We build and look after hands-on exhibits for science museums. We need a working six-wheeled Mars rover replica, which visitors drive by radio across a model landscape to find warm rocks.

1. Two rovers a year.
2. It reads as a Mars rover: six wheels, solar panels on top, and a mast with a two-eyed head. Visitors can see the drives and steering at work.
3. With its wheels turned any way it stays within 650 mm long, 550 mm wide and 500 mm high. One person lifts it: 8.5 kg at most.
4. The floor is flat, with loose stones up to 15 mm high that may come under any wheel. Speed is at least 0.15 m/s.
5. It turns on the spot inside a 750 mm circle, and drives off diagonally at up to 45° either way.
6. The head turns at least 70° to each side.
7. It runs nine hours on our stock pack (7.4 V, 10 Ah, 135 x 38 x 38 mm), driving a fifth of the time, steering a twentieth and using the laser a tenth. It charges through a 5.5 x 2.1 mm plug without being opened.
8. It carries our forward-looking sensors: an infrared camera, 48 mm across with screws on 66 x 58.5 mm; a 12 mm line laser; and a heat sensor with two screws 24 mm apart. Laser and heat sensor are set together by hand, up to 5° downward.
9. It senses obstacles ahead, behind and on both sides.
10. One outside switch cuts power to everything that moves.
11. Use is daily, indoors, dry and somewhat dusty. Pack and boards are reached with hand tools, with mast and legs in place. A wheel motor is changed without opening the body.
12. Our workshop mills, turns, saws, welds, prints plastics, cuts and folds sheet, and assembles electronics. Outside firms cast, mould, forge, extrude, plate and anodise for us.

## Design

**What the floor does to the rover**

1. *Loads.* I budget 6.5 kg, but my tally of the pieces comes nearer 7.4 kg, so I size for 73 N. Spread evenly, that is 12 N a wheel. A stone under one front wheel puts the front third, 24 N, on that wheel. With friction at 0.8, it can also be pushed sideways with 19 N. The bogie across from it then carries 24 N + 24 N x 178 / 416 = 34 N, with the front wheel 178 mm off centre and the bogie wheels 416 mm apart.

2. *Six wheels on the ground.* On one rigid frame, a 15 mm stone under a middle wheel would lift others clear. So the middle and rear wheel of each side share a free bogie, pivoted midway between axles 184 mm apart; the stone tilts it by 4.7°. The front wheels sit on rockers. A differential between the rockers would keep both front wheels down, but its linkage would need room among pack and boards. I lock the rockers to the body instead. The price is that a stone under one front wheel lifts the other by the same 15 mm, and pitches the body 2.8° (15 mm over 311 mm). A stone under a bogie wheel also lifts one front wheel, by about 6 mm. On a flat floor I accept that.

**Turning without dragging**

3. *All six wheels steer.* Skid steering cannot drive diagonally, and it scrubs the tyres. Front and rear wheels turn ±90°, the middle ones ±60° to stay clear of the knee. Turning on the spot needs 60° in front and 49° behind, and sweeps a circle of about 666 mm.

4. *The wheel stands beside its steering axis.* Motor and shaft are 79 mm long and the wheel is 52 mm wide, so a wheel centred under the axis would need a fork round both. I point the motor inboard and put the wheel's middle 50 mm outboard. A dragged wheel then asks 12 N x 0.8 x 50 mm = 0.48 N m of a servo rated at 0.5 and stalling at 1.3. The wheel therefore rolls round its axis as it steers. At 150°/s it rolls at 131 mm/s, within its 182 mm/s; at the servo's full 300°/s it could not keep up. A steered wheel sweeps a radius of about 90.5 mm, so the two on a bogie pass 3 mm apart.

5. *A cage keeps the weight off the servo.* The servo hangs in a 38.1 mm channel. Below it, two side plates and a bearing plate hold a 12 x 21 x 5 bearing, and a flanged shaft takes the spline. The shaft stops 0.5 mm short of the servo. Side load is another matter: the servo's own bearings are the second support, 16 mm above. They see 12 N x 50 / 16 = 38 N standing, and 24 N x 63 / 16 = 95 N with a stone under the outer tread. A full sideways scrub adds 19 N x 86.5 / 16, about 103 N. The 198 N in all must be held against the servo's bearing rating, then tested; if it fails, the cage needs a second bearing, which makes every block taller.

**Getting over a stone**

6. *Drive.* A 34 rpm gearmotor on a 102 mm wheel gives 0.18 m/s. Climbing 15 mm with 24 N on the wheel takes 24 N x 36 mm = 0.86 N m. The motor stalls at 1.0 N m, and the other driven wheels push. The gearbox bearings carry the wheel; I still need their rating for that. With 24 N on the outer tread and full side scrub, the 6 mm shaft sees 1.94 N m / 21.2 mm³ = 92 MPa; doubled for flat and shoulder, it stays under the 300 MPa or so that C45 bears in rotating bending. Between the wheels the lowest point is 32 mm above the floor.

**Legs that can be trued and repaired**

7. *Tubes in slit clamps.* Welded legs would distort and could not be opened for the leads. I use 16 x 1.5 mm 6061 tube. A cone-point screw in each clamp finds a seat in the tube, so turn and depth return after a repair. The rear strut is worst at its lead slot: 3.4 N m down and 8.3 N m sideways give about 73 MPa. Tripled at the slot's edge, that is 219: under 6061's yield of 276, but over its fatigue strength of 97. Unless such loads prove rare enough, the rear struts must be of 4130 steel tube.

8. *One cross tube, 25 x 2 mm.* It passes through both walls, with a clamping hub inside and a flange outside each. Even 48 N on one leg with full side scrub bends it by only 14.4 N m at the cross-bolt holes; on 597 mm³ that is 24 MPa. Tripled at the holes' edges, it is still below 6061's fatigue strength of 97. A stub in each end carries the rocker plate. It is bonded while the rover stands on all six wheels, which trues the legs.

9. *Bogie pivot.* An 8 mm stainless pin runs in two shielded flanged bearings. A dowel in an arc slot stops the swing at ±30°, so that a lifted rover's bogies do not flop over.

**A body that opens from above**

10. *Folded box.* It is 170 x 288 mm, with the pack between mast and cross tube and most boards behind. The rear deck, wings and antennas form one lid. Eight screws free the top; the lid lifts 25 mm and slides 95 mm back until its four plugs can be reached.

11. *Sensors.* The camera is screwed to the front plate. Laser and heat sensor share one block on a lockable ball arm. Each corner block has one sonar along the rover and one outward, and the head has two more as eyes. A servo pans the head ±80°.

12. *Leads.* Ten on each side leave by a port in the wall and run through the leg tubes. They hang in a loop at each bogie and each motor. Motors, servos and sonars unplug where they sit.

13. *Energy.* The pack holds 74 Wh, or 8.2 W over nine hours. Camera 2.2 W, electronics 1.2, drives at rest 1.0, driving 1.8, steering 1.4 and laser 0.2 make 7.8 W.

**Making two a year**

No mould or die pays at this number.
- Body walls and battery straps: 1.5 mm 5052, laser-cut and folded, inner radius 1.5 mm.
- Floor, decks, wings and leg plates: 6061 sheet, laser-cut; most are then drilled or tapped.
- Clamps, knuckles, mounts and carriers: milled 6061, with inner corners left round for the cutter.
- Wheel hubs, shafts, flanges, housings and wheel halves: turned 6061. The bogie pins are 303 stainless.
- Legs, cross tube and mast: sawn tube, drilled; most leg tubes are also slotted for the leads.
- Treads: rough-top belting, bonded and riveted.
- Bought: servos, gearmotors, bearings, sensors, driver boards, regulators, radio and fasteners.

**Assembly**

1. Build each steering cage. The spline centres the bearing plate before its screws are tightened.
2. Fit cage, nose and wheel to each channel; build rockers and bogies; thread and try the leads on the bench.
3. Screw the side walls to the floor and slide in the cross tube.
4. Fit electronics, end plates and aiming arm.
5. Bond the stubs and bolt on the rockers with all six wheels standing on the bench.
6. Fit mast, head and pack, then plug in and close the lid.

**Check against the brief**

- Look: met; wheels, legs and steering cages stand open, under four solar panels and a two-eyed head.
- Size: met, 584 x 497 x 441 mm of 650 x 550 x 500, with the wheels at their worst angles.
- Mass: budget 6.5 kg, tally about 7.4 kg; to be weighed against 8.5.
- Speed: met at the motor's rated speed, 0.18 m/s for 0.15.
- 15 mm stones: clearance met, 32 mm; climbing to be tested, since one wheel alone comes near stall. If it stalls, a 205:1 gearbox still gives 0.15 m/s.
- Turning circle and diagonal: met, about 666 mm of 750, and 60° for 45°.
- Head: met, ±80° for ±70°.
- Nine hours: to be tested, 70 of 74 Wh. Driven without a pause, with the laser always on, I expect about 4.5 hours. A pack that has aged by more than 5% falls short; the mean draw must drop, first at the camera.
- Charging while closed: met, the 5.5 x 2.1 mm jack is on the rear plate.
- Carrying the sensors: met, by a 49 mm opening, a 12 mm bore and matching screw holes.
- Aiming 5° down: to be tested, since the opening may begin to shade the heat sensor. That drops about 1.5 mm behind a 9.5 mm hole, which must be lengthened downward.
- Obstacle sensing: all four sides covered; range to be tested.
- Switch: met, it cuts every drive and supply rail.
- Service: met, by eight screws for the lid, four more under the floor for the pack, and a plug at each motor.
- Daily use in dust: bearings are shielded; motor life at 1.8 driving hours a day isn't shown, and must be got from the maker.
- Weak spots: locked rockers, side load on the steering servos, fatigue at the rear struts' lead slots, the 3 mm between bogie wheels (less play and tolerances, still to be summed), and no brake beyond gear friction and shorted motors.

design.py (build123d, millimetres) builds the pieces and their assembly, and ends with product, the parts list, where each made piece names the folder of its shop programs. Part 1 of 4:

FILE: design.py
"""Six-wheeled for a science museum: two fixed rockers, two free bogies, six steered and driven wheels, a panning mast.

It works on a flat exhibit floor and has no differential: the rockers are locked to the body, and a stone under one front wheel lifts both.
The front is toward -y, the rover's left toward +x, and y = 0 lies in the cross tube.
"""
import math
from collections import defaultdict, namedtuple

from build123d import *


# Axes
AXLE_Z = 51
BLOCK_Z = 134.5  # middle of the steering channels
ROCKER_X, BOGIE_X = 128, 158  # the bogies run outboard of the rockers
FRONT_AXIS_Y, MIDDLE_AXIS_Y, REAR_AXIS_Y = -191, 28, 212  # a steered wheel sweeps a radius of 91, so those of a bogie never meet
PIVOT_Y = (MIDDLE_AXIS_Y + REAR_AXIS_Y) / 2
CROSS_Z = 260
STRUT_DROP, STRUT_SLOPE = 8, 45  # the two struts meet this far under the cross tube
MAST_Y, PAN_Y = -85, -97
BOGIE_RANGE, PAN_RANGE = 30, 80  # degrees each way
STEER_RANGE = {"front": 90, "middle": 60, "rear": 90}  # the middle wheel stays clear of the knee over the bogie's whole swing

# Screws, set screws and the tie rod are set with medium threadlocker; sheet carries self-clinching nuts.
PITCH = {2.5: 0.45, 3: 0.5, 4: 0.7, 5: 0.8, 6: 1, 8: 1}
CLEAR = {2.5: 2.9, 3: 3.4, 4: 4.5, 5: 5.5}
CLINCH_HOLE = 4.2
LEAD_IN, BEARING_GRIP = 0.4, 0.01  # N7 housings grip their bearings by this much, and k5 shafts by half of it
STANDOFF_D, STANDOFF_MAST, STANDOFF_SONAR, STANDOFF_SHIELD, STANDOFF_SHORT = 5, 25, 22, 19, 6
# In every tube clamp a cone-point screw finds a seat in the tube, and sets its turn and depth before the clamp is closed
INDEX_L, INDEX_TIP, INDEX_SEAT, INDEX_HOLE = 4, 0.75, 2.8, 1.5
INDEX_TOP = INDEX_L - (INDEX_SEAT - INDEX_TIP) / 2  # above the tube
MOUNT_INDEX, BOGIE_INDEX = 30, -45  # degrees above the level

# Hub pattern and channel
HUB_BORE, HUB_CIRCLE, HUB_FLANGE_D, PATTERN_HOLE = 12.7, 19.56, 25.4, 3.6
PILOT_D = HUB_BORE - 0.05
CHANNEL, CHANNEL_LENGTH, CHANNEL_WALL, CHANNEL_PITCH = 38.1, 76.2, 2.3, 19.05
HUB_HALF = round(HUB_CIRCLE / 2 * math.sqrt(0.5), 2)  # half the side of the inner screw square
WIDE_HALF = round(CHANNEL / 2 * math.sqrt(0.5), 2)  # and of the outer one
INSIDE = CHANNEL / 2 - CHANNEL_WALL - 0.1  # half the width of what slides into a channel
CHANNEL_TOP = BLOCK_Z + CHANNEL / 2
CAP_T, CAP_LUG, CAP_LUG_INSIDE = 4, 9, 10.4
CAP_SCREW_Y = -CHANNEL_PITCH - WIDE_HALF
CAP_SLOT, CAP_SLOT_X, CAP_SLOT_DEEP = (2.5, 16), 16, 3

# Sonars
SONAR_D, SONAR_DEEP, SONAR_BOARD = 16.4, 13, (20, 22)
SONAR_PLATE_T, SONAR_RING_D, SONAR_RING_H, SONAR_EAR = 3, 24, 6, 7
BOARD_T = 1.6
SENSOR_PLUG, SONAR_PLUG_UP, EYE_PLUG_X = (3.5, 7.5, 6), 4.5, 10.6  # JST ZH, 4-way

# Servo, measured from the face of its ears
SERVO_W, SERVO_L, SERVO_MID = 20, 40, 10
SERVO_BELOW, SERVO_ABOVE, SERVO_COLLAR, SERVO_EAR = 27, 10, 11.5, 2.5
SERVO_HOLES = (10, 48)
SERVO_LEAD_Y, SERVO_LEAD_Z = -13, -22
SPLINE_D, SPLINE_ROOT, SPLINE_TEETH, SPLINE_L = 5.9, 5.4, 25, 4
SOCKET_DEEP, SOCKET_MOUTH = SPLINE_L + 1.5, SPLINE_D + 0.3
SPLINE_FLOAT = 0.5  # a hub shaft ends this far short of its servo, which therefore bears no weight
INLINE_PLUG_L, INLINE_PLUG_T, SERVO_PLUG_Y = 20, 6, 23  # on the servo's back, so that it unplugs at the channel's open end

# Steering cage, heights above the floor
SERVO_Z, SERVO_PLATE_T = 116, 3
CAGE_Z, CAGE_FOOT_Z, CAGE_T, CAGE_HORN_T, CAGE_LEG_Y = 103, 90.5, 6, 3.15, 12
CAGE_X, CAGE_FILLET = INSIDE - CAGE_T / 2, 1.6
CAGE_HORN = (9.9, 16.9, 22)  # inner edge, outer edge and top of the horns that reach into the channel
STEER_BEARING = (12, 21, 5)
BEARING_PLATE_T, BEARING_BOSS_D, BEARING_LIP, BEARING_LIP_D = 3, 25, 1.5, 19
BEARING_EAR, BEARING_EAR_HOLE = 7, 4  # wide holes: the shaft centres the plate on the spline before its screws go in
CIRCLIP_GROOVE, CIRCLIP_T = (11.5, 1.1), 1  # DIN 471, 12 x 1
BEARING_Z = CAGE_FOOT_Z - BEARING_LIP - STEER_BEARING[2]
CARRIER_TOP, CARRIER_PLATE_T, HUB_FLANGE_T = 78, 8, 4.5
HUB_SHAFT_L = SERVO_Z - SERVO_COLLAR - SPLINE_FLOAT - CARRIER_TOP

# Wheel drive, measured outboard from the steering axis
CARRIER_FACE, CARRIER_BACK, CARRIER_W, CARRIER_RING_D, CARRIER_RING_L, CARRIER_WEB = 22, -16, 26, 34, 12, 3
MOTOR_FACE = CARRIER_FACE - CARRIER_WEB
MOTOR_D, MOTOR_L, MOTOR_HOLES, MOTOR_SHAFT, MOTOR_FLAT, MOTOR_SHAFT_L = 25, 57, 19, 6, 2.5, 22  # the gearbox's two ball bearings carry the wheel
MOTOR_BOSS, MOTOR_COLLAR, MOTOR_SOCKET = (10, 2.5), (8, 4), (6, 4.5, 4)  # the hub stops on the shaft's collar
HOUSING_D, HOUSING_L, HOUSING_BORE, HOUSING_END, HOUSING_LEAD = 28, 65, 25.4, 2, 7
WHEEL_INNER, HALF_W, HALF_GAP = 24, 25.4, 1
RIM_D, RIM_T, WEB_T = 91, 2, 2.5
WEB_HOLES, WEB_HOLE_D, WEB_HOLE_R = 6, 18, 28
RIM_WINDOW, RIM_WINDOW_R, RIM_WINDOW_Z = 8.5, 1.6, (HALF_W + WEB_T) / 4
HALF_X = (WHEEL_INNER + HALF_W / 2, WHEEL_INNER + HALF_W * 1.5 + HALF_GAP)
WHEEL_HUB_X, WHEEL_FLANGE_T, SET_SCREWS_X = MOTOR_FACE + MOTOR_COLLAR[1], 6, (26.2, 32.5)
SPACER_L = HALF_X[1] - HALF_X[0] - WEB_T
TREAD_W, TREAD_BASE, TREAD_RIDGES, TREAD_KNOBS, RIDGE_W, KNOB_H = 24.5, 2, 48, 7, 4.2, 1.5
RIVET_D, RIVET_ANGLE, RIVET_OFFSET = 2.5, 11.25, 4.5

# Leg tubes and their clamps
TUBE_D, TUBE_WALL = 16, 1.5
LEAD_SLOT, LEAD_SLOT_DEEP = (16, 10), 4.5  # passes a plug, or six leads at a slant
MOUNT_RISE = 10
TUBE_Z = CHANNEL_TOP + MOUNT_RISE
RING_D, EAR_W, EAR_TOP, PINCH_AT, SLIT, CLAMP_FILLET = 21, 13, 15, 11.8, 2, 2.1
MOUNT_W, MOUNT_BASE_T, MOUNT_MOUTH, MOUNT_END, MOUNT_LEAD_D = 24, 6.35, 22, 38, 12
CLAMP_L, CLAMP_BASE, CLAMP_W, CLAMP_SCREWS = 12.7, 11, 26, 19.5
APEX_Z = CROSS_Z - STRUT_DROP
KNEE_Y = -(APEX_Z - TUBE_Z) / math.tan(math.radians(STRUT_SLOPE))
LEG_PLATE_T, KNEE_LEVEL, KNEE_SLOPE = 4, 15, 27.5  # the clamps' distances from the knee
STRUT_START, FRONT_STRUT_L, REAR_STRUT_L, STRUT_LEAD_AT = 14, 90, 112, 23
ARM_L = 72
BOGIE_TUBE_L = REAR_AXIS_Y - MIDDLE_AXIS_Y - 2 * MOUNT_MOUTH
BOGIE_LEAD_AT = 25

# Rocker root
CROSS_D, CROSS_WALL = 25, 2
STUB_SPIGOT, STUB_COLLAR, STUB_PILOT, STUB_SCREWS, STUB_BOLT = 16, 2, 8, 10.6, 9  # the stub in either end of the cross tube
STUB_DOWEL, STUB_DOWEL_SEAT, STUB_DOWEL_AT = (3, 8), 2.98, (0, -7.5)  # clocks the rocker plate
CROSS_L = 2 * (ROCKER_X - CLAMP_BASE - LEG_PLATE_T - STUB_COLLAR)
FLANGE_D, FLANGE_T = 53, 6
CLAMP_HUB_W, CLAMP_HUB_L, CLAMP_HUB_PINCH = 34.5, 9.5, 22.2
PORT_Z, PORT_D, PORT_L, PORT_BORE, PORT_THREAD = 215.5, 19, 11, 12, 16

# Bogie pivot, its inside
PIVOT_BEARING, PIVOT_FLANGE = (8, 16, 5), (18, 1.1)  # F688-2Z
PIVOT_PROUD = 0.4  # the inboard bearing is pressed home against the spacer, and its flange stays this far off: the nut never loads the balls
KNUCKLE_T, KNUCKLE_BOSS_D, KNUCKLE_CLAMP_L = 20, 33, 22
PIVOT_ALONG = PIVOT_Y * math.cos(math.radians(STRUT_SLOPE)) + (APEX_Z - TUBE_Z) * math.sin(math.radians(STRUT_SLOPE))
PIVOT_OFFSET = PIVOT_Y * math.sin(math.radians(STRUT_SLOPE)) - (APEX_Z - TUBE_Z) * math.cos(math.radians(STRUT_SLOPE))
KNUCKLE_MOUTH = STRUT_START + REAR_STRUT_L - PIVOT_ALONG
STOP_R, STOP_PIN, STOP_PIN_L, STOP_SLOT, STOP_DEEP = 12.5, 4, 16, 4.4, 4
STOP_SEAT_D, STOP_SEAT_L = 3.97, 11  # a 5/32 inch reamer, so that the dowel sits 0.03 tight
PIN_COLLAR, PIN_PRESS_L, PIN_THREAD_L = 1, 9, 11
BOGIE_HUB_L = 19
BOGIE_HUB_FACE = BOGIE_X - ROCKER_X - KNUCKLE_T / 2 - PIVOT_FLANGE[1] - PIN_COLLAR
PIN_GRIP = KNUCKLE_T + 2 * PIVOT_FLANGE[1] + PIVOT_PROUD

# Body
BODY_W, FRONT_Y, REAR_Y = 170, -132, 156
FLOOR_Z, FLOOR_T, WALL_H = 199, 3, 99.5
SHEET, BEND_R = 1.5, 1.5
BEND = SHEET + BEND_R
WALL_Z = FLOOR_Z + FLOOR_T
DECK_Z = WALL_Z + WALL_H
WING_Z = DECK_Z + SHEET
LAP, LAP_SCREW = 10, 7  # wide enough for the brake's die and a clinch nut
RAIL, RAIL_X, RAIL_SCREWS_Y = 14, 76.5, (-110, -25, 55, 135)  # the side walls' top and bottom flanges
MAST_GAP, DECK_SEAM = 36, 0.4  # the deck parts at the mast, and its rear part slides back with the wings as one lid
WING = [(MAST_GAP / 2, -136), (100, -150), (165, 265), (66, 284), (62, 248)]
WING_ROOT_Y = 170
WING_SCREWS = [(23, -60), (23, 140)]
PANELS = {"inner": ((50, -16), (46, 224)), "outer": ((110, 193), (56, 150))}  # middle and size
SOLAR_LEAD, SOLAR_PLUG_Y = (62, 112), 88
LID_LIFT, LID_SLIDE = 25, 95  # so far up and back, the lid is clear of the mast and its four plugs hang behind the body
COAX_PLUG_Z, COAX_PLUG_DROP, COAX_PLUG_REACH = WING_Z - 6, 10, 10
ANTENNA_X, ANTENNA_Y, ANTENNA_H = 48, 125, 105
CAMERA_Z, CAMERA_D, CAMERA_SCREWS, CAMERA_DEEP = 235.7, 48, (66, 58.5), 20
LASER_X, LASER_Z, LASER_D, LASER_PORT_D, THERMAL_Z, THERMAL_PORT_D = -54, 250.7, 12, 19, 234.5, 9.5
PANEL_Z, SWITCH_X, FUSE_X, JACK_X = 272, -30, 0, 30  # on the rear plate

# Mast and head
MAST_D, MAST_WALL, MAST_PLATE_Z, MAST_PLATE, MAST_GROOVE = 35, 2, 345, (38, 10, 5), 1  # the plate's boss, its ears and its thickness
MAST_FLANGE_D, MAST_FLANGE_T, MAST_SPIGOT, MAST_SCREW_R, MAST_LEAD_Z = 50, 5, 11, 21, 262
MAST_LEAD = (-9.6, 0)
MAST_L = MAST_PLATE_Z + MAST_GROOVE - WALL_Z - MAST_FLANGE_T
NUT_SEAT_D, NUT_SEAT_DEEP, TIE_ROD_L = 14, 6.5, 150  # the tie rod's nut is reached through the floor
POST_X, PAN_EAR, PAN_RAIL = 13, 7, 3
PAN_PLATE_Z = MAST_PLATE_Z + MAST_PLATE[2] + STANDOFF_MAST
PAN_Z = PAN_PLATE_Z + SERVO_PLATE_T
HORN_D, HORN_NECK_D, HORN_H, HORN_NECK_H, HORN_SCREW_X = 20, 10, 8.5, 2.5, 7
HEAD_Z = PAN_Z + SERVO_COLLAR + HORN_H
HEAD_W, HEAD_FRONT, HEAD_BACK, HEAD_BASE_T, HEAD_H, HEAD_PLATE_T, HEAD_SCREW_X = 120, -17, 15, 6, 43, 5, 45
EYE_LEAD = (-14.5, 7)
EYE_X, EYE_UP, EYE_D, EYE_L, EYE_SCREWS, EYE_SPACER_D, EYE_SPACER_L = 37, 23.5, 19, 20, 18, 30, 9

# Inside the body, all
LASER_MOUNT_Z, LASER_MOUNT_Y, LASER_MOUNT, THERMAL_SCREWS = 226, -119, (32, 35, 18), 24  # room behind the front plate to aim down at low rocks
LASER_OUT = 3  # the laser is clamped this far forward in its bore
ARM_Y = LASER_MOUNT_Y + LASER_MOUNT[2] / 2
BATTERY, BATTERY_Y, PAD_T, PAD_SQUEEZE = (135, 38, 38), -39, 5, 1.5
STRAP_X, STRAP_W, STRAP_SPAN, STRAP_FOOT, STRAP_SCREWS = 42, 16, 40, 14, 58
STRAP_H = PAD_T - PAD_SQUEEZE + BATTERY[2]
CHARGE_FUSE, CHARGE_FUSE_X = (16, 9, 10), 24
TRAY, TRAY_Y, TRAY_POSTS = (138, 130, 3), 85, (128, 120)
TRAY_Z = WALL_Z + STANDOFF_SHORT
BOARD_Z = TRAY_Z + TRAY[2] + STANDOFF_SHORT
SHIELD, SHIELD_CORNER, SHIELD_Y, SHIELD_POSTS = (112, 80), 3, 64, (102, 70)
SHIELD_Z = TRAY_Z + TRAY[2] + STANDOFF_SHIELD
MEGA = (101.6, 53.34)
MEGA_HEADERS = [(-22.86, -24.13, 8), (0, -24.13, 8), (22.86, -24.13, 8), (-32, 24.13, 10), (-5.08, 24.13, 8), (17.78, 24.13, 8)]  # first pin, and pins
MEGA_SOCKETS = [(-45, 11.4, 16, 12, 10.9), (-46, -19, 12, 9, 10.9)]  # USB and supply: no pin or copper of the shield lies over them
ROW_Y = 127
MODULES = {  # middle of the underside, size and screw holes of the bought boards
    "Controller": ((0, SHIELD_Y, BOARD_Z), MEGA, [(-36.83, -24.13), (45.72, -24.13), (15.24, 8.89)]),
    "Motor driver": ((45, ROW_Y, BOARD_Z), (30, 40), [(x, y) for x in (-12, 12) for y in (-17, 17)]),  # the left one; the right one is turned half round
    "Servo regulator": ((-12, ROW_Y, BOARD_Z), (32, 43), [(-12.5, -18), (12.5, 18)]),
    "Camera regulator": ((17, ROW_Y, BOARD_Z), (22, 22), [(-7.5, 7.5), (7.5, -7.5)]),
    "Charger": ((54, -100, TRAY_Z), (26, 42), [(-9, 17), (9, -17)]),
}
TRAY_MODULES = [name for name in MODULES if name != "Charger"]  # the charger stands on the floor, beside the pack
DRIVER_MOTORS, DRIVER_SUPPLY, DRIVER_COMMAND = (10.5, 0), (-10.5, 8), (-11, -9)  # terminals
REGULATOR_IN, REGULATOR_OUT = (-6, 15), (6.5, -15)
RADIO_AT, RADIO_ROWS = (-21, 0), 22
PIN_PITCH, PLUG_W, PLUG_H, PLUG_ROW = 2.54, 5.8, 15, 33  # servo plugs along the shield's rear edge, sonar plugs along its front edge
SERVO_PLUG_PITCH, SONAR_PLUG_PITCH, SONAR_PLUG_X = 11, 5.5, 17  # a fuse lies beside each servo plug
SIDES, AXLES = {"left": 1, "right": -1}, ("front", "middle", "rear")
PLUGS = {  # place on the shield, and ways
    **{f"{name} {axle} servo": (side * (15.5 + SERVO_PLUG_PITCH * k), PLUG_ROW, 3) for name, side in SIDES.items() for k, axle in enumerate(AXLES)},
    **{f"{name} {sonar}": (SONAR_PLUG_X + side * SONAR_PLUG_PITCH * (k + 0.5), -PLUG_ROW, 4) for name, side in SIDES.items()
       for k, sonar in enumerate(("eye", "front nose sonar", "front side sonar", "rear nose sonar", "rear side sonar"))},
    **{f"{name} driver": (side * 50, -4.5, 3) for name, side in SIDES.items()},
    "pan servo": (4.5, PLUG_ROW, 3), "laser": (-36, -PLUG_ROW, 2), "thermopile": (-27, -PLUG_ROW, 4),
}
RANGERS = [name for name in PLUGS if "sonar" in name or "eye" in name]
PLUG_PIECES = {name: "Sensor plug" if name in RANGERS else f"Plug {ways}-way" for name, (_, _, ways) in PLUGS.items()}
TERMINAL_AT, TERMINAL = (-5.5, 32.5), (10.2, 11.2, 18)

# Grommets: hole, wall, bore, and the lip behind the wall. They are slit, and go round the leads once the plugs have passed the hole
GROMMETS = {
    "Leg grommet": (MOUNT_LEAD_D, MOUNT_BASE_T, 10, 12.6), "Motor grommet": (7.5, HOUSING_END, 2.5, 9.5), "Lid grommet": (6, 2 * SHEET, 3.5, 8),
    "Mast grommet": (9.5, MAST_PLATE[2], 8, 10.2), "Head grommet": (8.5, HEAD_BASE_T, 4, 9.3),
}

X, Y, Z = (1, 0, 0), (0, 1, 0), (0, 0, 1)
MINUS_X, MINUS_Y, MINUS_Z = (-1, 0, 0), (0, -1, 0), (0, 0, -1)
ON_BASE = (Align.CENTER, Align.CENTER, Align.MIN)
UNDER = (Align.CENTER, Align.CENTER, Align.MAX)


# ---------------------------------------------------------------- shared features

Drilled = namedtuple("Drilled", "at along d depth kind blind mouth")


def holes(points, along, d, depth, kind="plain", blind=False, mouth=0):
    """Like holes: "plain", "tap", "ream" or "flat" (flat-bottomed); mouth is the diameter of a 90 degree countersink."""
    return [Drilled(tuple(at), tuple(along), d, depth, kind, blind, mouth) for at in points]


def pilot(hole):
    """Diameter and full depth of the drill that opens a hole."""
    if hole.kind == "tap":
        return round(hole.d - PITCH[hole.d], 2), hole.depth + 2 * PITCH[hole.d] * hole.blind
    if hole.kind == "ream":
        return round((hole.d - 0.2) * 20) / 20, hole.depth + 0.6 * hole.blind
    return hole.d, hole.depth


def drill(features):
    """Cuts holes from the part being built, with drill points and countersinks."""
    alike = defaultdict(list)
    for hole in features:
        alike[hole[2:]].append(hole)
    for group in alike.values():
        hole, (core, deep) = group[0], pilot(group[0])
        with Locations(*[Plane(h.at, z_dir=h.along) for h in group]):
            Cylinder(hole.d / 2, hole.depth, align=ON_BASE, mode=Mode.SUBTRACT)
            if hole.mouth:
                Cone(hole.mouth / 2, hole.d / 2, (hole.mouth - hole.d) / 2, align=ON_BASE, mode=Mode.SUBTRACT)
            if hole.blind and hole.kind != "flat":
                Cylinder(core / 2, deep, align=ON_BASE, mode=Mode.SUBTRACT)
                with Locations((0, 0, deep)):
                    Cone(core / 2, 0, 0.3 * core, align=ON_BASE, mode=Mode.SUBTRACT)


def square(a, b=None, z=0):
    """The four corners (+-a, +-b) at height z."""
    return [(i * a, j * (a if b is None else b), z) for i in (-1, 1) for j in (-1, 1)]


def polar(r, angle, z=0):
    return (r * math.cos(math.radians(angle)), r * math.sin(math.radians(angle)), z)


def tangent(point, r, side):
    """Where a line from a point touches a circle about the origin; side 1 is counter-clockwise from the point."""
    turn = math.atan2(point[1], point[0]) + side * math.acos(r / math.hypot(*point))
    return (r * math.cos(turn), r * math.sin(turn))


def both_sides(half):
    """An outline that is symmetric about the y axis, from its right half."""
    return half + [(-x, y) for x, y in reversed(half) if x]


def inside_corners(outline):
    """The corners of the outline being drawn that a cutter leaves round."""
    face = outline.face()
    filled = lambda v: sum(face.is_inside(Vector(v) + polar(0.2, a)) for a in range(7, 360, 15))
    return [v for v in outline.vertices() if filled(v) > 13]


def turned(outside, inside=()):
    """Revolves an outer and an inner profile, both (radius, z) with z rising, into the part being built."""
    inside = list(inside) or [(0, outside[0][1]), (0, outside[-1][1])]
    with BuildSketch(Plane.XZ) as half:
        Polygon(*outside, *reversed(inside), align=None)
    revolve(half.sketch, axis=Axis.Z)


def rim(d, z0, z1, first=LEAD_IN, last=LEAD_IN):
    """A stretch of one diameter in a turned profile, with a chamfer at either end; negative chamfers open a bore."""
    r = d / 2
    start = [(r - first, z0), (r, z0 + abs(first))] if first else [(r, z0)]
    return start + ([(r, z1 - abs(last)), (r - last, z1)] if last else [(r, z1)])


def spline_points(play=0.0):
    """The 25-tooth servo spline."""
    return [polar((SPLINE_ROOT if k % 2 else SPLINE_D) / 2 + play, k * 180 / SPLINE_TEETH)[:2] for k in range(2 * SPLINE_TEETH)]


def spider(boss_d, half_x, half_y, arm_w, radius):
    """A round boss with four arms that end in screw ears."""
    with BuildSketch() as outline:
        Circle(boss_d / 2)
        for way in (1, -1):
            SlotCenterToCenter(2 * math.hypot(half_x, half_y), arm_w, rotation=way * math.degrees(math.atan2(half_y, half_x)))
        fillet(inside_corners(outline), radius)
    return outline.sketch


def clamp_profile(foot):
    """A ring for a leg tube with its pinch ear on top, joined to a foot whose corners are given counter-clockwise."""
    with BuildSketch() as outline:
        Circle(RING_D / 2)
        Polygon(tangent(foot[0], RING_D / 2, -1), *foot, tangent(foot[-1], RING_D / 2, 1), align=None)
        Rectangle(EAR_W, EAR_TOP, align=(Align.CENTER, Align.MIN))
        with Locations((0, min(y for _, y in foot))):
            Rectangle(RING_D, RING_D, align=(Align.CENTER, Align.MAX), mode=Mode.SUBTRACT)
        fillet(inside_corners(outline), CLAMP_FILLET)
    return outline.sketch


def pinch_holes(centre, along):
    """A pinch screw's way through an ear: clear up to the slit, tapped beyond it."""
    centre, along = Vector(centre), Vector(along)
    return holes([centre - along * EAR_W / 2], along, CLEAR[3], EAR_W / 2) + holes([centre + along * EAR_W / 2], -along, 3, EAR_W / 2, "tap")


def index_hole(centre, out, reach, d=TUBE_D):
    """The tapped hole of a clamp's cone screw, from its face at reach from the tube's axis."""
    return holes([Vector(centre) + Vector(out) * reach], -Vector(out), 3, reach - d / 2 + 0.5, "tap")


def index_seats(places, d=TUBE_D, wall=TUBE_WALL):
    """The cone screws' seats in a tube, each given by its height and angle."""
    return [h for z, angle in places for h in holes([polar(d / 2, angle, z)], polar(-1, angle), INDEX_HOLE, wall + 0.3, mouth=INDEX_SEAT)]


# ---------------------------------------------------------------- steering block

def channel_pattern():
    """Small holes of one face of the channel as (along, across)."""
    centres = [k * CHANNEL_PITCH for k in range(-2, 3)]
    spots = [(c + i * half, j * half) for c in centres for half in (HUB_HALF, WIDE_HALF) for i in (-1, 1) for j in (-1, 1)]
    spots += [(c, j * HUB_CIRCLE / 2) for c in centres for j in (-1, 1)] + [(c + CHANNEL_PITCH / 2, 0) for c in centres]
    return sorted((round(u, 3), v) for u, v in spots if abs(u) < CHANNEL_LENGTH / 2 - PATTERN_HOLE)


def channel_holes(face):
    """The holes of the web (face 0) or of a side (1, -1). Two of a side's are tapped for sonar standoffs; the other two go into the cap."""
    spot = (lambda u, v: (face * CHANNEL / 2, u, v)) if face else (lambda u, v: (v, u, CHANNEL / 2))
    along = (-face, 0, 0) if face else MINUS_Z
    tapped = [(u, v) for u, v in channel_pattern() if face and abs(u - WIDE_HALF + CHANNEL_PITCH) < 0.01]
    return (holes([spot(k * CHANNEL_PITCH, 0) for k in (-1, 0, 1)], along, HUB_BORE, CHANNEL_WALL)
            + holes([spot(*p) for p in channel_pattern() if p not in tapped], along, PATTERN_HOLE, CHANNEL_WALL)
            + holes([spot(*p) for p in tapped], along, 3, CHANNEL_WALL, "tap"))


def make_channel():
    with BuildPart() as channel:
        with BuildSketch(Plane.XZ):
            Rectangle(CHANNEL, CHANNEL)
            with Locations((0, -CHANNEL_WALL)):
                Rectangle(CHANNEL - 2 * CHANNEL_WALL, CHANNEL, mode=Mode.SUBTRACT)
        extrude(amount=CHANNEL_LENGTH / 2, both=True)
        drill(channel_holes(0) + channel_holes(1) + channel_holes(-1))
    return channel.part


def cap_outline():
    with BuildSketch() as outline:
        RectangleRounded(CHANNEL, CHANNEL, 2)
    return outline.sketch


def cap_lugs():
    with BuildSketch() as lugs:
        with GridLocations(INSIDE + CAP_LUG_INSIDE, 0, 2, 1):
            RectangleRounded(INSIDE - CAP_LUG_INSIDE, 2 * INSIDE, 1)
    return lugs.sketch


CAP_SIDE_HOLES = [h for i in (-1, 1) for h in holes([(i * INSIDE, j * WIDE_HALF, CHANNEL_LENGTH / 2 + CAP_SCREW_Y) for j in (-1, 1)],
                                                    (-i, 0, 0), 3, INSIDE - CAP_LUG_INSIDE, "tap")]
CAP_FACE_HOLES = holes(square(WIDE_HALF, z=-CAP_T), Z, 3, 6, "tap", blind=True)
SONAR_CAP_HOLES = holes([(0, 0, 0)], MINUS_Z, SONAR_D + 0.6, CAP_T)
END_CAP_HOLES = holes([(0, 0, 0)], MINUS_Z, HUB_BORE, CAP_T) + holes(
    square(HUB_HALF) + square(CHANNEL_PITCH - WIDE_HALF, WIDE_HALF) + [(0, j * HUB_CIRCLE / 2, 0) for j in (-1, 1)], MINUS_Z, PATTERN_HOLE, CAP_T)


def channel_cap(openings):
    with BuildPart() as cap:
        extrude(cap_outline(), -CAP_T)
        extrude(cap_lugs(), CAP_LUG)
        drill(openings + CAP_FACE_HOLES + CAP_SIDE_HOLES)
    return cap.part


def make_end_cap():
    with BuildPart() as cap:
        add(channel_cap(END_CAP_HOLES))
        with BuildSketch(Plane.XY.offset(-CAP_T)):
            with GridLocations(2 * CAP_SLOT_X, 0, 2, 1):
                SlotOverall(CAP_SLOT[1], CAP_SLOT[0], rotation=90)
        extrude(amount=CAP_SLOT_DEEP, mode=Mode.SUBTRACT)
    return cap.part


def make_sonar_cap():
    return channel_cap(SONAR_CAP_HOLES)


def sonar_plate_outline():
    return spider(SONAR_RING_D + 1, WIDE_HALF, WIDE_HALF, SONAR_EAR, 3.2)


SONAR_PLATE_HOLES = holes(square(WIDE_HALF, z=SONAR_PLATE_T), MINUS_Z, CLEAR[3], SONAR_PLATE_T)
SONAR_SEAT = holes([(0, 0, SONAR_RING_H)], MINUS_Z, SONAR_D + 0.1, SONAR_RING_H, mouth=SONAR_D + 2.6)


def make_sonar_plate():
    with BuildPart() as plate:
        extrude(sonar_plate_outline(), SONAR_PLATE_T)
        Cylinder(SONAR_RING_D / 2, SONAR_RING_H, align=ON_BASE)
        drill(SONAR_SEAT + SONAR_PLATE_HOLES)
    return plate.part


def mount_plan():
    with BuildSketch() as plan:
        Circle(MOUNT_W / 2 + 1)
        Polygon(tangent((MOUNT_W / 2, MOUNT_MOUTH), MOUNT_W / 2 + 1, -1), (MOUNT_W / 2, MOUNT_MOUTH), (MOUNT_W / 2, MOUNT_END), (-MOUNT_W / 2, MOUNT_END),
                (-MOUNT_W / 2, MOUNT_MOUTH), tangent((-MOUNT_W / 2, MOUNT_MOUTH), MOUNT_W / 2 + 1, 1), align=None)
    return plan.sketch


def mount_profile():
    shoulder = MOUNT_BASE_T - MOUNT_RISE
    return clamp_profile([(-MOUNT_W / 2, shoulder), (-MOUNT_W / 2, -MOUNT_RISE), (MOUNT_W / 2, -MOUNT_RISE), (MOUNT_W / 2, shoulder)])


MOUNT_SCREWS = [(i * HUB_HALF, y) for i in (-1, 1) for y in (-HUB_HALF, CHANNEL_PITCH - HUB_HALF)]
MOUNT_BASE_HOLES = (holes([(0, 0, MOUNT_BASE_T)], MINUS_Z, MOUNT_LEAD_D, MOUNT_BASE_T, mouth=MOUNT_LEAD_D + 1)
                    + holes([(x, y, MOUNT_BASE_T) for x, y in MOUNT_SCREWS], MINUS_Z, 3, MOUNT_BASE_T, "tap"))
MOUNT_SEAT = holes([(0, MOUNT_END, MOUNT_RISE)], MINUS_Y, TUBE_D, MOUNT_END - MOUNT_MOUTH, "flat", blind=True, mouth=TUBE_D + 2 * LEAD_IN)
MOUNT_PINCH_AT = (0, (MOUNT_MOUTH + MOUNT_END) / 2, MOUNT_RISE + PINCH_AT)
MOUNT_INDEX_AT, MOUNT_INDEX_OUT = (0, MOUNT_PINCH_AT[1], MOUNT_RISE), Vector(MINUS_X).rotate(Axis.Y, MOUNT_INDEX)
MOUNT_PINCH = pinch_holes(MOUNT_PINCH_AT, MINUS_X) + index_hole(MOUNT_INDEX_AT, MOUNT_INDEX_OUT, RING_D / 2)


def make_tube_mount():
    with BuildPart() as mount:
        extrude(mount_plan(), MOUNT_BASE_T)
        extrude(Plane((0, MOUNT_END, MOUNT_RISE), X, MINUS_Y) * mount_profile(), MOUNT_END - MOUNT_MOUTH, dir=MINUS_Y)
        drill(MOUNT_BASE_HOLES + MOUNT_SEAT + MOUNT_PINCH)
        with Locations((0, MOUNT_PINCH_AT[1], MOUNT_RISE)):
            Box(SLIT, MOUNT_END - MOUNT_MOUTH, EAR_TOP, align=ON_BASE, mode=Mode.SUBTRACT)
    return mount.part


def servo_spots(half_x=SERVO_HOLES[0] / 2, z=0):
    return [(x, y + SERVO_MID, z) for x, y, _ in square(half_x, SERVO_HOLES[1] / 2)]


def servo_window():
    with BuildSketch() as window:
        with Locations((0, SERVO_MID)):
            RectangleRounded(SERVO_W + 0.6, SERVO_L + 0.6, 1)
        with Locations((0, SERVO_LEAD_Y + 1)):
            RectangleRounded(4.4, 5, 1)  # passes the lead's grommet
    return window.sketch


def servo_plate_outline():
    with BuildSketch() as outline:
        with Locations((0, SERVO_MID)):
            RectangleRounded(2 * (INSIDE - CAGE_HORN_T - 0.2), SERVO_HOLES[1] + 8, 2)
        RectangleRounded(2 * INSIDE, 2 * (CAGE_HORN[0] - CAGE_FILLET - 0.2), 1)
        add(servo_window(), mode=Mode.SUBTRACT)
    return outline.sketch


SERVO_TAPS = holes(servo_spots(z=SERVO_PLATE_T), MINUS_Z, 3, SERVO_PLATE_T, "tap")
SERVO_PLATE_HOLES = SERVO_TAPS + holes([(i * CAGE_X, 0, SERVO_PLATE_T) for i in (-1, 1)], MINUS_Z, CLEAR[3], SERVO_PLATE_T)


def make_servo_plate():
    with BuildPart() as plate:
        extrude(servo_plate_outline(), SERVO_PLATE_T)
        drill(SERVO_PLATE_HOLES)
    return plate.part


CAGE_SADDLE, CAGE_FOOT = SERVO_Z - CAGE_Z, CAGE_FOOT_Z - CAGE_Z


def cage_side_outline():
    inner, outer, top = CAGE_HORN
    leg = CAGE_LEG_Y + 3.2
    with BuildSketch() as outline:
        Polygon(*both_sides([(0, CAGE_FOOT + 2), (6.5, CAGE_FOOT + 2), (8.5, CAGE_FOOT), (leg, CAGE_FOOT), (leg, -4.5), (11.5, -1), (11.5, 3),
                             (outer, 10), (outer, top), (inner, top), (inner, CAGE_SADDLE), (0, CAGE_SADDLE)]), align=None)
        fillet(inside_corners(outline), CAGE_FILLET)
    return outline.sketch


CAGE_SUNK_HOLES = holes(square(HUB_HALF), Z, PATTERN_HOLE, CAGE_T, mouth=5.2)
CAGE_FACE_HOLES = (holes([(0, 0, CAGE_T)], MINUS_Z, HUB_BORE, CAGE_T)
                   + holes([(i * WIDE_HALF, BLOCK_Z - WIDE_HALF - CAGE_Z, CAGE_HORN_T) for i in (-1, 1)], MINUS_Z, 3, CAGE_HORN_T, "tap"))
CAGE_EDGE_HOLES = (holes([(i * CAGE_LEG_Y, CAGE_FOOT, CAGE_T / 2) for i in (-1, 1)], Y, 3, 6, "tap", blind=True)
                   + holes([(0, CAGE_SADDLE, CAGE_T / 2)], MINUS_Y, 3, CAGE_SADDLE - HUB_BORE / 2 + 0.5, "tap"))


def make_cage_side():
    with BuildPart() as side:
        extrude(cage_side_outline(), CAGE_T)
        with Locations((0, CAGE_SADDLE, CAGE_HORN_T)):
            Box(CHANNEL, CHANNEL, CAGE_T, align=(Align.CENTER, Align.MIN, Align.MIN), mode=Mode.SUBTRACT)  # ledge for the servo plate
        drill(CAGE_FACE_HOLES + CAGE_SUNK_HOLES + CAGE_EDGE_HOLES)
    return side.part


def bearing_plate_outline():
    return spider(BEARING_BOSS_D + 1, CAGE_X, CAGE_LEG_Y, BEARING_EAR, 3.2)


BEARING_BOSS_H = BEARING_LIP + STEER_BEARING[2]
BEARING_SEAT = holes([(0, 0, BEARING_BOSS_H)], MINUS_Z, STEER_BEARING[1] - BEARING_GRIP, STEER_BEARING[2], "flat", blind=True, mouth=STEER_BEARING[1] + 2 * LEAD_IN)
BEARING_PLATE_HOLES = (holes([(0, 0, BEARING_BOSS_H)], MINUS_Z, BEARING_LIP_D, BEARING_BOSS_H)
                       + holes(square(CAGE_X, CAGE_LEG_Y, BEARING_PLATE_T), MINUS_Z, BEARING_EAR_HOLE, BEARING_PLATE_T))


def make_bearing_plate():
    with BuildPart() as plate:
        extrude(bearing_plate_outline(), BEARING_PLATE_T)
        Cylinder(BEARING_BOSS_D / 2, BEARING_BOSS_H, align=ON_BASE)
        drill(BEARING_SEAT + BEARING_PLATE_HOLES)
    return plate.part


HUB_SHOULDER = BEARING_Z - CARRIER_TOP
HUB_GROOVE = HUB_SHOULDER + STEER_BEARING[2]
HUB_SHAFT_OUTSIDE = (rim(PILOT_D, -2, 0, last=0) + rim(HUB_FLANGE_D, 0, HUB_FLANGE_T) + rim(14.5, HUB_FLANGE_T, HUB_SHOULDER, 0, 0)
                     + rim(STEER_BEARING[0] + BEARING_GRIP / 2, HUB_SHOULDER, HUB_GROOVE, 0, 0) + rim(CIRCLIP_GROOVE[0], HUB_GROOVE, HUB_GROOVE + CIRCLIP_GROOVE[1], 0, 0)
                     + rim(STEER_BEARING[0] - 0.05, HUB_GROOVE + CIRCLIP_GROOVE[1], HUB_SHAFT_L, 0, 0.6))
HUB_SHAFT_INSIDE = rim(SPLINE_ROOT, -2, HUB_SHAFT_L, 0, (SPLINE_ROOT - SOCKET_MOUTH) / 2)
HUB_SHAFT_HOLES = holes([polar(HUB_CIRCLE / 2, a) for a in range(0, 360, 45)], Z, 3, HUB_FLANGE_T, "tap")


def make_hub_shaft():
    with BuildPart() as shaft:
        turned(HUB_SHAFT_OUTSIDE, HUB_SHAFT_INSIDE)
        with BuildSketch(Plane.XY.offset(HUB_SHAFT_L)):
            Polygon(*spline_points(0.02), align=None)
        extrude(amount=-SPLINE_L - 0.3, mode=Mode.SUBTRACT)
        drill(HUB_SHAFT_HOLES)
    return shaft.part


# ---------------------------------------------------------------- wheel

CARRIER_RISE, CARRIER_L = CARRIER_TOP - AXLE_Z, CARRIER_FACE - CARRIER_BACK


def carrier_outline():
    corner = (CARRIER_W / 2, CARRIER_RISE - CARRIER_PLATE_T)
    with BuildSketch() as outline:
        Circle(CARRIER_RING_D / 2)
        Polygon(*both_sides([tangent(corner, CARRIER_RING_D / 2, -1), corner, (CARRIER_W / 2, CARRIER_RISE)]), align=None)
    return outline.sketch


def carrier_shelf():
    with BuildSketch() as shelf:
        with Locations((0, CARRIER_RISE - CARRIER_PLATE_T / 2)):
            Rectangle(CARRIER_W, CARRIER_PLATE_T)
    return shelf.sketch


CARRIER_SEAT = holes([(0, 0, CARRIER_RING_L)], MINUS_Z, HOUSING_D, CARRIER_RING_L - CARRIER_WEB, "flat", blind=True, mouth=HOUSING_D + 2 * LEAD_IN)
CARRIER_PILOT = holes([(0, 0, CARRIER_WEB)], MINUS_Z, MOTOR_BOSS[0] + 0.1, CARRIER_WEB)
CARRIER_MOTOR_HOLES = holes([(i * MOTOR_HOLES / 2, 0, 0) for i in (-1, 1)], Z, CLEAR[3], CARRIER_WEB, mouth=6.8)
HOUSING_SCREW_Z = (CARRIER_WEB + CARRIER_RING_L) / 2
CARRIER_CROSS_HOLES = (holes([(0, CARRIER_RISE, CARRIER_FACE)], MINUS_Y, HUB_BORE, CARRIER_PLATE_T, mouth=HUB_BORE + 2 * LEAD_IN)
                       + holes([(x, CARRIER_RISE, CARRIER_FACE + z) for x, z, _ in square(HUB_HALF)], MINUS_Y, CLEAR[3], CARRIER_PLATE_T)
                       + holes([(0, -CARRIER_RING_D / 2, HOUSING_SCREW_Z)], Y, 3, 4, "tap"))


def make_carrier():
    with BuildPart() as carrier:
        extrude(carrier_outline(), CARRIER_RING_L)
        extrude(carrier_shelf(), CARRIER_L)
        drill(CARRIER_SEAT + CARRIER_PILOT + CARRIER_MOTOR_HOLES + CARRIER_CROSS_HOLES)
    return carrier.part


HOUSING_OUTSIDE = rim(HOUSING_D - 0.05, -HOUSING_L, 0, 1, 0.3)
HOUSING_INSIDE = [(0, -HOUSING_L), (0, HOUSING_END - HOUSING_L)] + rim(HOUSING_BORE, HOUSING_END - HOUSING_L, 0, 0, -0.3)
HOUSING_HOLES = (holes([(0, HOUSING_LEAD, -HOUSING_L)], Z, GROMMETS["Motor grommet"][0], HOUSING_END)
                 + holes([(0, -HOUSING_D / 2, CARRIER_WEB - HOUSING_SCREW_Z)], Y, 3.1, 2))  # the tip of the retaining screw stands in it


def make_motor_housing():
    with BuildPart() as housing:
        turned(HOUSING_OUTSIDE, HOUSING_INSIDE)
        drill(HOUSING_HOLES)
    return housing.part


WHEEL_SEAT = HALF_X[0] - WEB_T / 2 - WHEEL_HUB_X
WHEEL_HUB_L = HALF_X[1] + WEB_T / 2 - WHEEL_HUB_X
WHEEL_HUB_OUTSIDE = rim(14, 0, WHEEL_SEAT - WHEEL_FLANGE_T, last=0) + rim(HUB_FLANGE_D, WHEEL_SEAT - WHEEL_FLANGE_T, WHEEL_SEAT) + rim(PILOT_D, WHEEL_SEAT, WHEEL_HUB_L, 0)
WHEEL_BORE_L = MOTOR_SHAFT_L - MOTOR_COLLAR[1]
WHEEL_HUB_INSIDE = rim(MOTOR_SHAFT, 0, WHEEL_BORE_L, -0.3, 0) + rim(9, WHEEL_BORE_L, WHEEL_HUB_L, 0, 0)
WHEEL_HUB_HOLES = (holes(square(HUB_HALF, z=WHEEL_SEAT), MINUS_Z, 3, WHEEL_FLANGE_T, "tap")
                   + [h for x, r in zip(SET_SCREWS_X, (7, HUB_FLANGE_D / 2)) for h in holes([(0, r, x - WHEEL_HUB_X)], MINUS_Y, 3, r - MOTOR_FLAT + 0.5, "tap")])


def make_wheel_hub():
    with BuildPart() as hub:
        turned(WHEEL_HUB_OUTSIDE, WHEEL_HUB_INSIDE)
        drill(WHEEL_HUB_HOLES)
    return hub.part


WHEEL_SPACER_OUTSIDE, WHEEL_SPACER_INSIDE = rim(HUB_FLANGE_D, 0, SPACER_L), rim(HUB_BORE, 0, SPACER_L, -LEAD_IN, -LEAD_IN)
WHEEL_SPACER_HOLES = holes(square(HUB_HALF, z=SPACER_L), MINUS_Z, CLEAR[3], SPACER_L)


def make_wheel_spacer():
    with BuildPart() as spacer:
        turned(WHEEL_SPACER_OUTSIDE, WHEEL_SPACER_INSIDE)
        drill(WHEEL_SPACER_HOLES)
    return spacer.part


RIM_BORE = RIM_D - 2 * RIM_T
WHEEL_OUTSIDE = rim(RIM_D, -HALF_W / 2, HALF_W / 2, 0.3, 0.3)
WHEEL_INSIDE = rim(RIM_BORE, -HALF_W / 2, -WEB_T / 2, -0.3, 0) + rim(HUB_BORE, -WEB_T / 2, WEB_T / 2, 0, 0) + rim(RIM_BORE, WEB_T / 2, HALF_W / 2, 0, -0.3)
WHEEL_WEB_HOLES = (holes([polar(WEB_HOLE_R, k * 360 / WEB_HOLES, WEB_T / 2) for k in range(WEB_HOLES)], MINUS_Z, WEB_HOLE_D, WEB_T)
                   + holes(square(HUB_HALF, z=WEB_T / 2), MINUS_Z, CLEAR[3], WEB_T))
WHEEL_RIM_HOLES = [h for a in (-RIVET_ANGLE, RIVET_ANGLE) for h in holes([polar(RIM_D / 2, a, RIVET_OFFSET)], polar(-1, a), RIVET_D + 0.1, RIM_T + 0.5)]


def rim_window():
    """A square window in the rim, opposite the tread's seam."""
    with BuildSketch(Plane((-RIM_D / 2, 0, RIM_WINDOW_Z), Y, X)) as window:
        RectangleRounded(RIM_WINDOW, RIM_WINDOW, RIM_WINDOW_R)
    return window.sketch


def make_wheel_half():
    with BuildPart() as wheel:
        turned(WHEEL_OUTSIDE, WHEEL_INSIDE)
        drill(WHEEL_WEB_HOLES + WHEEL_RIM_HOLES)
        extrude(rim_window(), RIM_T + 0.5, dir=X, mode=Mode.SUBTRACT)
    return wheel.part


# ---------------------------------------------------------------- rockers and bogies

def lead_slot(z):
    """A way for the leads in the underside of a leg tube"""
    with BuildSketch(Plane((0, -TUBE_D / 2, z), Z, Y)) as slot:
        SlotOverall(*LEAD_SLOT)
    return slot.sketch


def tube(d, wall, length, openings=(), slots=()):
    with BuildPart() as cut_length:
        with BuildSketch():
            Circle(d / 2)
            Circle(d / 2 - wall, mode=Mode.SUBTRACT)
        extrude(amount=length)
        drill(openings)
        for z in slots:
            extrude(lead_slot(z), LEAD_SLOT_DEEP, dir=Y, mode=Mode.SUBTRACT)
    return cut_length.part


def either_flank(*places):
    """Seats on both flanks, so that one tube serves the left and the right leg."""
    return [(z, angle) for z in places for angle in (0, 180)]


MOUNT_GRIP = (MOUNT_END - MOUNT_MOUTH) / 2
KNEE_ALONG = (APEX_Z - TUBE_Z) / math.sin(math.radians(STRUT_SLOPE))
FRONT_STRUT_HOLES = index_seats(either_flank(CLAMP_L / 2, KNEE_ALONG - KNEE_SLOPE - STRUT_START))
REAR_STRUT_HOLES = index_seats(either_flank(CLAMP_L / 2) + [(REAR_STRUT_L - KNUCKLE_CLAMP_L / 2, 0)])
ARM_HOLES = index_seats([(MOUNT_GRIP, MOUNT_INDEX)] + either_flank(KNEE_Y - KNEE_LEVEL - FRONT_AXIS_Y - MOUNT_MOUTH))
BOGIE_TUBE_HOLES = index_seats([(MOUNT_GRIP, MOUNT_INDEX), (BOGIE_TUBE_L - MOUNT_GRIP, 180 - MOUNT_INDEX), (BOGIE_TUBE_L / 2, BOGIE_INDEX), (BOGIE_TUBE_L / 2, 180 - BOGIE_INDEX)])
STRUT_SLOTS, BOGIE_TUBE_SLOTS = [STRUT_LEAD_AT], [BOGIE_TUBE_L / 2 + i * BOGIE_LEAD_AT for i in (-1, 1)]
CLAMP_HUB_X = BODY_W / 2 - SHEET - CLAMP_HUB_L / 2
CROSS_TUBE_HOLES = (holes([(0, CROSS_D / 2, z) for z in (STUB_BOLT, CROSS_L - STUB_BOLT)], MINUS_Y, 4.1, CROSS_D)
                    + index_seats([(CROSS_L / 2 - CLAMP_HUB_X, 0), (CROSS_L / 2 + CLAMP_HUB_X, 180)], CROSS_D, CROSS_WALL))


def make_front_strut():
    return tube(TUBE_D, TUBE_WALL, FRONT_STRUT_L, FRONT_STRUT_HOLES, STRUT_SLOTS)


def make_rear_strut():
    return tube(TUBE_D, TUBE_WALL, REAR_STRUT_L, REAR_STRUT_HOLES, STRUT_SLOTS)


def make_front_arm():
    return tube(TUBE_D, TUBE_WALL, ARM_L, ARM_HOLES)


def make_bogie_tube():
    return tube(TUBE_D, TUBE_WALL, BOGIE_TUBE_L, BOGIE_TUBE_HOLES, BOGIE_TUBE_SLOTS)


def make_cross_tube():
    return tube(CROSS_D, CROSS_WALL, CROSS_L, CROSS_TUBE_HOLES)


def tube_seat(length, d=TUBE_D):
    return holes([(0, 0, length)], MINUS_Z, d, length, "ream", mouth=d + 2 * LEAD_IN)


def slit(length, top):
    """Opens a clamp from its bore out through the ear."""
    Box(SLIT, top, length, align=(Align.CENTER, Align.MIN, Align.MIN), mode=Mode.SUBTRACT)


def tube_clamp_profile():
    return clamp_profile([(-CLAMP_W / 2, -2), (-CLAMP_W / 2, -CLAMP_BASE), (CLAMP_W / 2, -CLAMP_BASE), (CLAMP_W / 2, -2)])


TUBE_CLAMP_HOLES = (holes([(i * CLAMP_SCREWS / 2, -CLAMP_BASE, CLAMP_L / 2) for i in (-1, 1)], Y, 3, 6.8, "tap", blind=True)
                    + pinch_holes((0, PINCH_AT, CLAMP_L / 2), MINUS_X) + index_hole((0, 0, CLAMP_L / 2), MINUS_Y, CLAMP_BASE))


def make_tube_clamp():
    with BuildPart() as clamp:
        extrude(tube_clamp_profile(), CLAMP_L)
        drill(tube_seat(CLAMP_L) + TUBE_CLAMP_HOLES)
        slit(CLAMP_L, EAR_TOP)
    return clamp.part


def clamp_holes(seats):
    """The two screw holes of each tube clamp on a leg plate, and between them the way to its cone screw; a seat is the clamp's middle and the tube's direction."""
    return holes([Vector(*at[:2], LEG_PLATE_T) + polar(i * CLAMP_SCREWS / 2, angle + 90) for at, angle in seats for i in (-1, 0, 1)], MINUS_Z, CLEAR[3], LEG_PLATE_T)

KNEE_CLAMPS = [(polar(KNEE_LEVEL, 180), 0), (polar(KNEE_SLOPE, STRUT_SLOPE), STRUT_SLOPE)]
KNEE_HOLES = clamp_holes(KNEE_CLAMPS)


def knee_outline():
    half, level, slope = CLAMP_W / 2 + 1, KNEE_LEVEL + CLAMP_L / 2, KNEE_SLOPE + CLAMP_L / 2
    mitre, top = half * math.tan(math.radians(STRUT_SLOPE / 2)), Vector(polar(slope, STRUT_SLOPE))
    with BuildSketch() as outline:
        Polygon((-level, -half), (mitre, -half), top + polar(half, STRUT_SLOPE - 90), top + polar(half, STRUT_SLOPE + 90), (-mitre, half), (-level, half), align=None)
        fillet(outline.vertices(), 3)
    return outline.sketch


def make_knee_plate():
    with BuildPart() as plate:
        extrude(knee_outline(), LEG_PLATE_T)
        drill(KNEE_HOLES)
    return plate.part


def on_rocker(along, across=0):
    """A place on the rocker plate's +x arm, measured from where the two struts meet."""
    return tuple(Vector(0, -STRUT_DROP) + polar(along, -STRUT_SLOPE) + polar(across, 90 - STRUT_SLOPE))[:2]


ROCKER_CLAMPS = [((i * x, y), -i * STRUT_SLOPE) for x, y in [on_rocker(STRUT_START + CLAMP_L / 2)] for i in (-1, 1)]
ROCKER_HOLES = (clamp_holes(ROCKER_CLAMPS) + holes([(0, 0, LEG_PLATE_T)], MINUS_Z, STUB_PILOT, LEG_PLATE_T)
                + holes(square(STUB_SCREWS / 2, z=LEG_PLATE_T), MINUS_Z, CLEAR[3], LEG_PLATE_T)
                + holes([(*STUB_DOWEL_AT, LEG_PLATE_T)], MINUS_Z, STUB_DOWEL[0] + 0.03, LEG_PLATE_T, "ream"))


def rocker_plate_outline():
    half, reach = CLAMP_W / 2 + 1, STRUT_START + CLAMP_L
    shoulder, crotch = on_rocker(reach, half), (0, -STRUT_DROP - half / math.cos(math.radians(STRUT_SLOPE)))
    with BuildSketch() as outline:
        Polygon(*both_sides([crotch, on_rocker(reach, -half), shoulder, tangent(shoulder, CROSS_D / 2, 1)]), align=None)
        fillet(outline.vertices().filter_by_position(Axis.Y, -2 * reach, 0), 3)
        Circle(CROSS_D / 2)
    return outline.sketch


def make_rocker_plate():
    with BuildPart() as plate:
        extrude(rocker_plate_outline(), LEG_PLATE_T)
        drill(ROCKER_HOLES)
    return plate.part


STUB_D = CROSS_D - 2 * CROSS_WALL - 0.2  # retaining compound fills the gap, and cures while the rover stands on all six wheels
STUB_DOWEL_IN = STUB_DOWEL[1] - LEG_PLATE_T
STUB_OUTSIDE = rim(STUB_D, -STUB_SPIGOT, 0, 1, 0) + rim(CROSS_D, 0, STUB_COLLAR, 0, 0.2) + rim(STUB_PILOT - 0.05, STUB_COLLAR, STUB_COLLAR + LEG_PLATE_T, 0)
STUB_HOLES = (holes(square(STUB_SCREWS / 2, z=STUB_COLLAR), MINUS_Z, 3, 9, "tap", blind=True) + holes([(0, -STUB_D / 2, -STUB_BOLT)], Y, 4, STUB_D, "tap")
              + holes([(*STUB_DOWEL_AT, STUB_COLLAR)], MINUS_Z, STUB_DOWEL_SEAT, STUB_DOWEL_IN, "ream", blind=True, mouth=STUB_DOWEL[0] + 0.6))


def make_rocker_stub():
    with BuildPart() as stub:
        turned(STUB_OUTSIDE)
        drill(STUB_HOLES)
    return stub.part


def knuckle_outline():
    back, top, bottom = KNUCKLE_MOUTH - KNUCKLE_CLAMP_L, RING_D / 2 - PIVOT_OFFSET, -PIVOT_OFFSET - EAR_TOP - 0.8
    throat = TUBE_D / 2 + 4 - PIVOT_OFFSET
    with BuildSketch() as outline:
        Circle(KNUCKLE_BOSS_D / 2)
        Polygon((back, top), (back, bottom), (KNUCKLE_MOUTH, bottom), (KNUCKLE_MOUTH, throat), (0, throat), tangent((back, top), KNUCKLE_BOSS_D / 2, -1), align=None)
        fillet(inside_corners(outline), 3.2)
    return outline.sketch


def stop_slot():
    """The dowel in the bogie hub meets either end after the bogie's whole swing."""
    sweep = BOGIE_RANGE - math.degrees((STOP_SLOT - STOP_PIN) / 2 / STOP_R)
    with BuildSketch() as slot:
        SlotArc(Edge.make_circle(STOP_R, start_angle=STRUT_SLOPE - 90 - sweep, end_angle=STRUT_SLOPE - 90 + sweep), STOP_SLOT)
    return slot.sketch


KNUCKLE_SEAT = holes([(0, 0, KNUCKLE_T / 2)], MINUS_Z, PIVOT_BEARING[1] - BEARING_GRIP, KNUCKLE_T, "ream", mouth=PIVOT_BEARING[1] + 0.6)
KNUCKLE_BACK_SEAT = holes([(0, 0, -KNUCKLE_T / 2)], Z, PIVOT_BEARING[1] - BEARING_GRIP, PIVOT_BEARING[2], "ream", mouth=PIVOT_BEARING[1] + 0.6)
KNUCKLE_PINCH_AT = (KNUCKLE_MOUTH - KNUCKLE_CLAMP_L / 2, -PIVOT_OFFSET - PINCH_AT + 0.4)
KNUCKLE_INDEX_AT, KNUCKLE_SINK = (KNUCKLE_PINCH_AT[0], -PIVOT_OFFSET, 0), 3.2
KNUCKLE_PINCH = (holes([(*KNUCKLE_PINCH_AT, KNUCKLE_T / 2)], MINUS_Z, 6, KNUCKLE_SINK, "flat", blind=True)
                 + holes([(*KNUCKLE_PINCH_AT, KNUCKLE_T / 2)], MINUS_Z, CLEAR[3], KNUCKLE_T / 2)
                 + holes([(*KNUCKLE_PINCH_AT, -KNUCKLE_T / 2)], Z, 3, KNUCKLE_T / 2, "tap") + index_hole(KNUCKLE_INDEX_AT, MINUS_Z, KNUCKLE_T / 2))
KNUCKLE_SOCKET = holes([(KNUCKLE_MOUTH - KNUCKLE_CLAMP_L, -PIVOT_OFFSET, 0)], X, TUBE_D, KNUCKLE_CLAMP_L, "ream", mouth=TUBE_D + 2 * LEAD_IN)


def make_bogie_knuckle():
    with BuildPart() as knuckle:
        extrude(knuckle_outline(), KNUCKLE_T / 2, both=True)
        for z in (-KNUCKLE_T / 2, KNUCKLE_T / 2 - STOP_DEEP):  # a slot in each face, so that one piece serves both sides
            extrude(Pos(0, 0, z) * stop_slot(), STOP_DEEP, dir=Z, mode=Mode.SUBTRACT)
        drill(KNUCKLE_SEAT + KNUCKLE_BACK_SEAT + KNUCKLE_PINCH + KNUCKLE_SOCKET)
        with Locations((KNUCKLE_PINCH_AT[0], -PIVOT_OFFSET, 0)):
            Box(KNUCKLE_CLAMP_L, RING_D, SLIT, align=(Align.CENTER, Align.MAX, Align.CENTER), mode=Mode.SUBTRACT)
    return knuckle.part


def bogie_hub_profile():
    bottom = -STOP_R - 4
    return clamp_profile([(-BOGIE_HUB_FACE, 7), (-BOGIE_HUB_FACE, bottom), (-6, bottom)])


BOGIE_PINCHES = [(0, PINCH_AT, BOGIE_HUB_L * k / 4) for k in (1, 3)]
BOGIE_HUB_HOLES = (holes([(-BOGIE_HUB_FACE, 0, BOGIE_HUB_L / 2)], X, PIVOT_BEARING[0], BOGIE_HUB_FACE - 6, "ream", mouth=PIVOT_BEARING[0] + 2 * LEAD_IN)
                   + holes([(-BOGIE_HUB_FACE, -STOP_R, BOGIE_HUB_L / 2)], X, STOP_SEAT_D, STOP_SEAT_L, "ream", blind=True, mouth=STOP_PIN + 0.6)
                   + [h for at in BOGIE_PINCHES for h in pinch_holes(at, MINUS_X)] + index_hole((0, 0, BOGIE_HUB_L / 2), polar(1, BOGIE_INDEX), RING_D / 2))


def make_bogie_hub():
    with BuildPart() as hub:
        extrude(bogie_hub_profile(), BOGIE_HUB_L)
        drill(tube_seat(BOGIE_HUB_L) + BOGIE_HUB_HOLES)
        slit(BOGIE_HUB_L, EAR_TOP)
    return hub.part


PIN_SHOULDER = PIN_COLLAR + PIN_GRIP - 0.5
PIN_RELIEF = (4.6, 2)
PIN_OUTSIDE = (rim(PIVOT_BEARING[0] + 0.04, -PIN_PRESS_L, 0, last=0) + rim(10.4, 0, PIN_COLLAR, 0, 0) + rim(PIVOT_BEARING[0], PIN_COLLAR, PIN_SHOULDER, 0)
               + rim(PIN_RELIEF[0], PIN_SHOULDER, PIN_SHOULDER + PIN_RELIEF[1], 0, 0) + rim(6, PIN_SHOULDER + PIN_RELIEF[1], PIN_SHOULDER + PIN_THREAD_L, 0, 0.7))


def make_bogie_pin():
    with BuildPart() as pin:
        turned(PIN_OUTSIDE)  # pressed 0.04 tight into the bogie hub; M6 at the far end
    return pin.part


PIVOT_SPACER_L = PIN_GRIP - 2 * PIVOT_BEARING[2]
PIVOT_NOSE, PIVOT_COLLAR_D = (10.6, 1.5), PIVOT_BEARING[1] - 0.3  # the noses meet the inner rings, and the collar keeps the bore in line with them
PIVOT_SPACER_OUTSIDE = (rim(PIVOT_NOSE[0], 0, PIVOT_NOSE[1], 0.1, 0) + rim(PIVOT_COLLAR_D, PIVOT_NOSE[1], PIVOT_SPACER_L - PIVOT_NOSE[1])
                        + rim(PIVOT_NOSE[0], PIVOT_SPACER_L - PIVOT_NOSE[1], PIVOT_SPACER_L, 0, 0.1))
PIVOT_SPACER_INSIDE = rim(8.2, 0, PIVOT_SPACER_L, -0.3, -0.3)
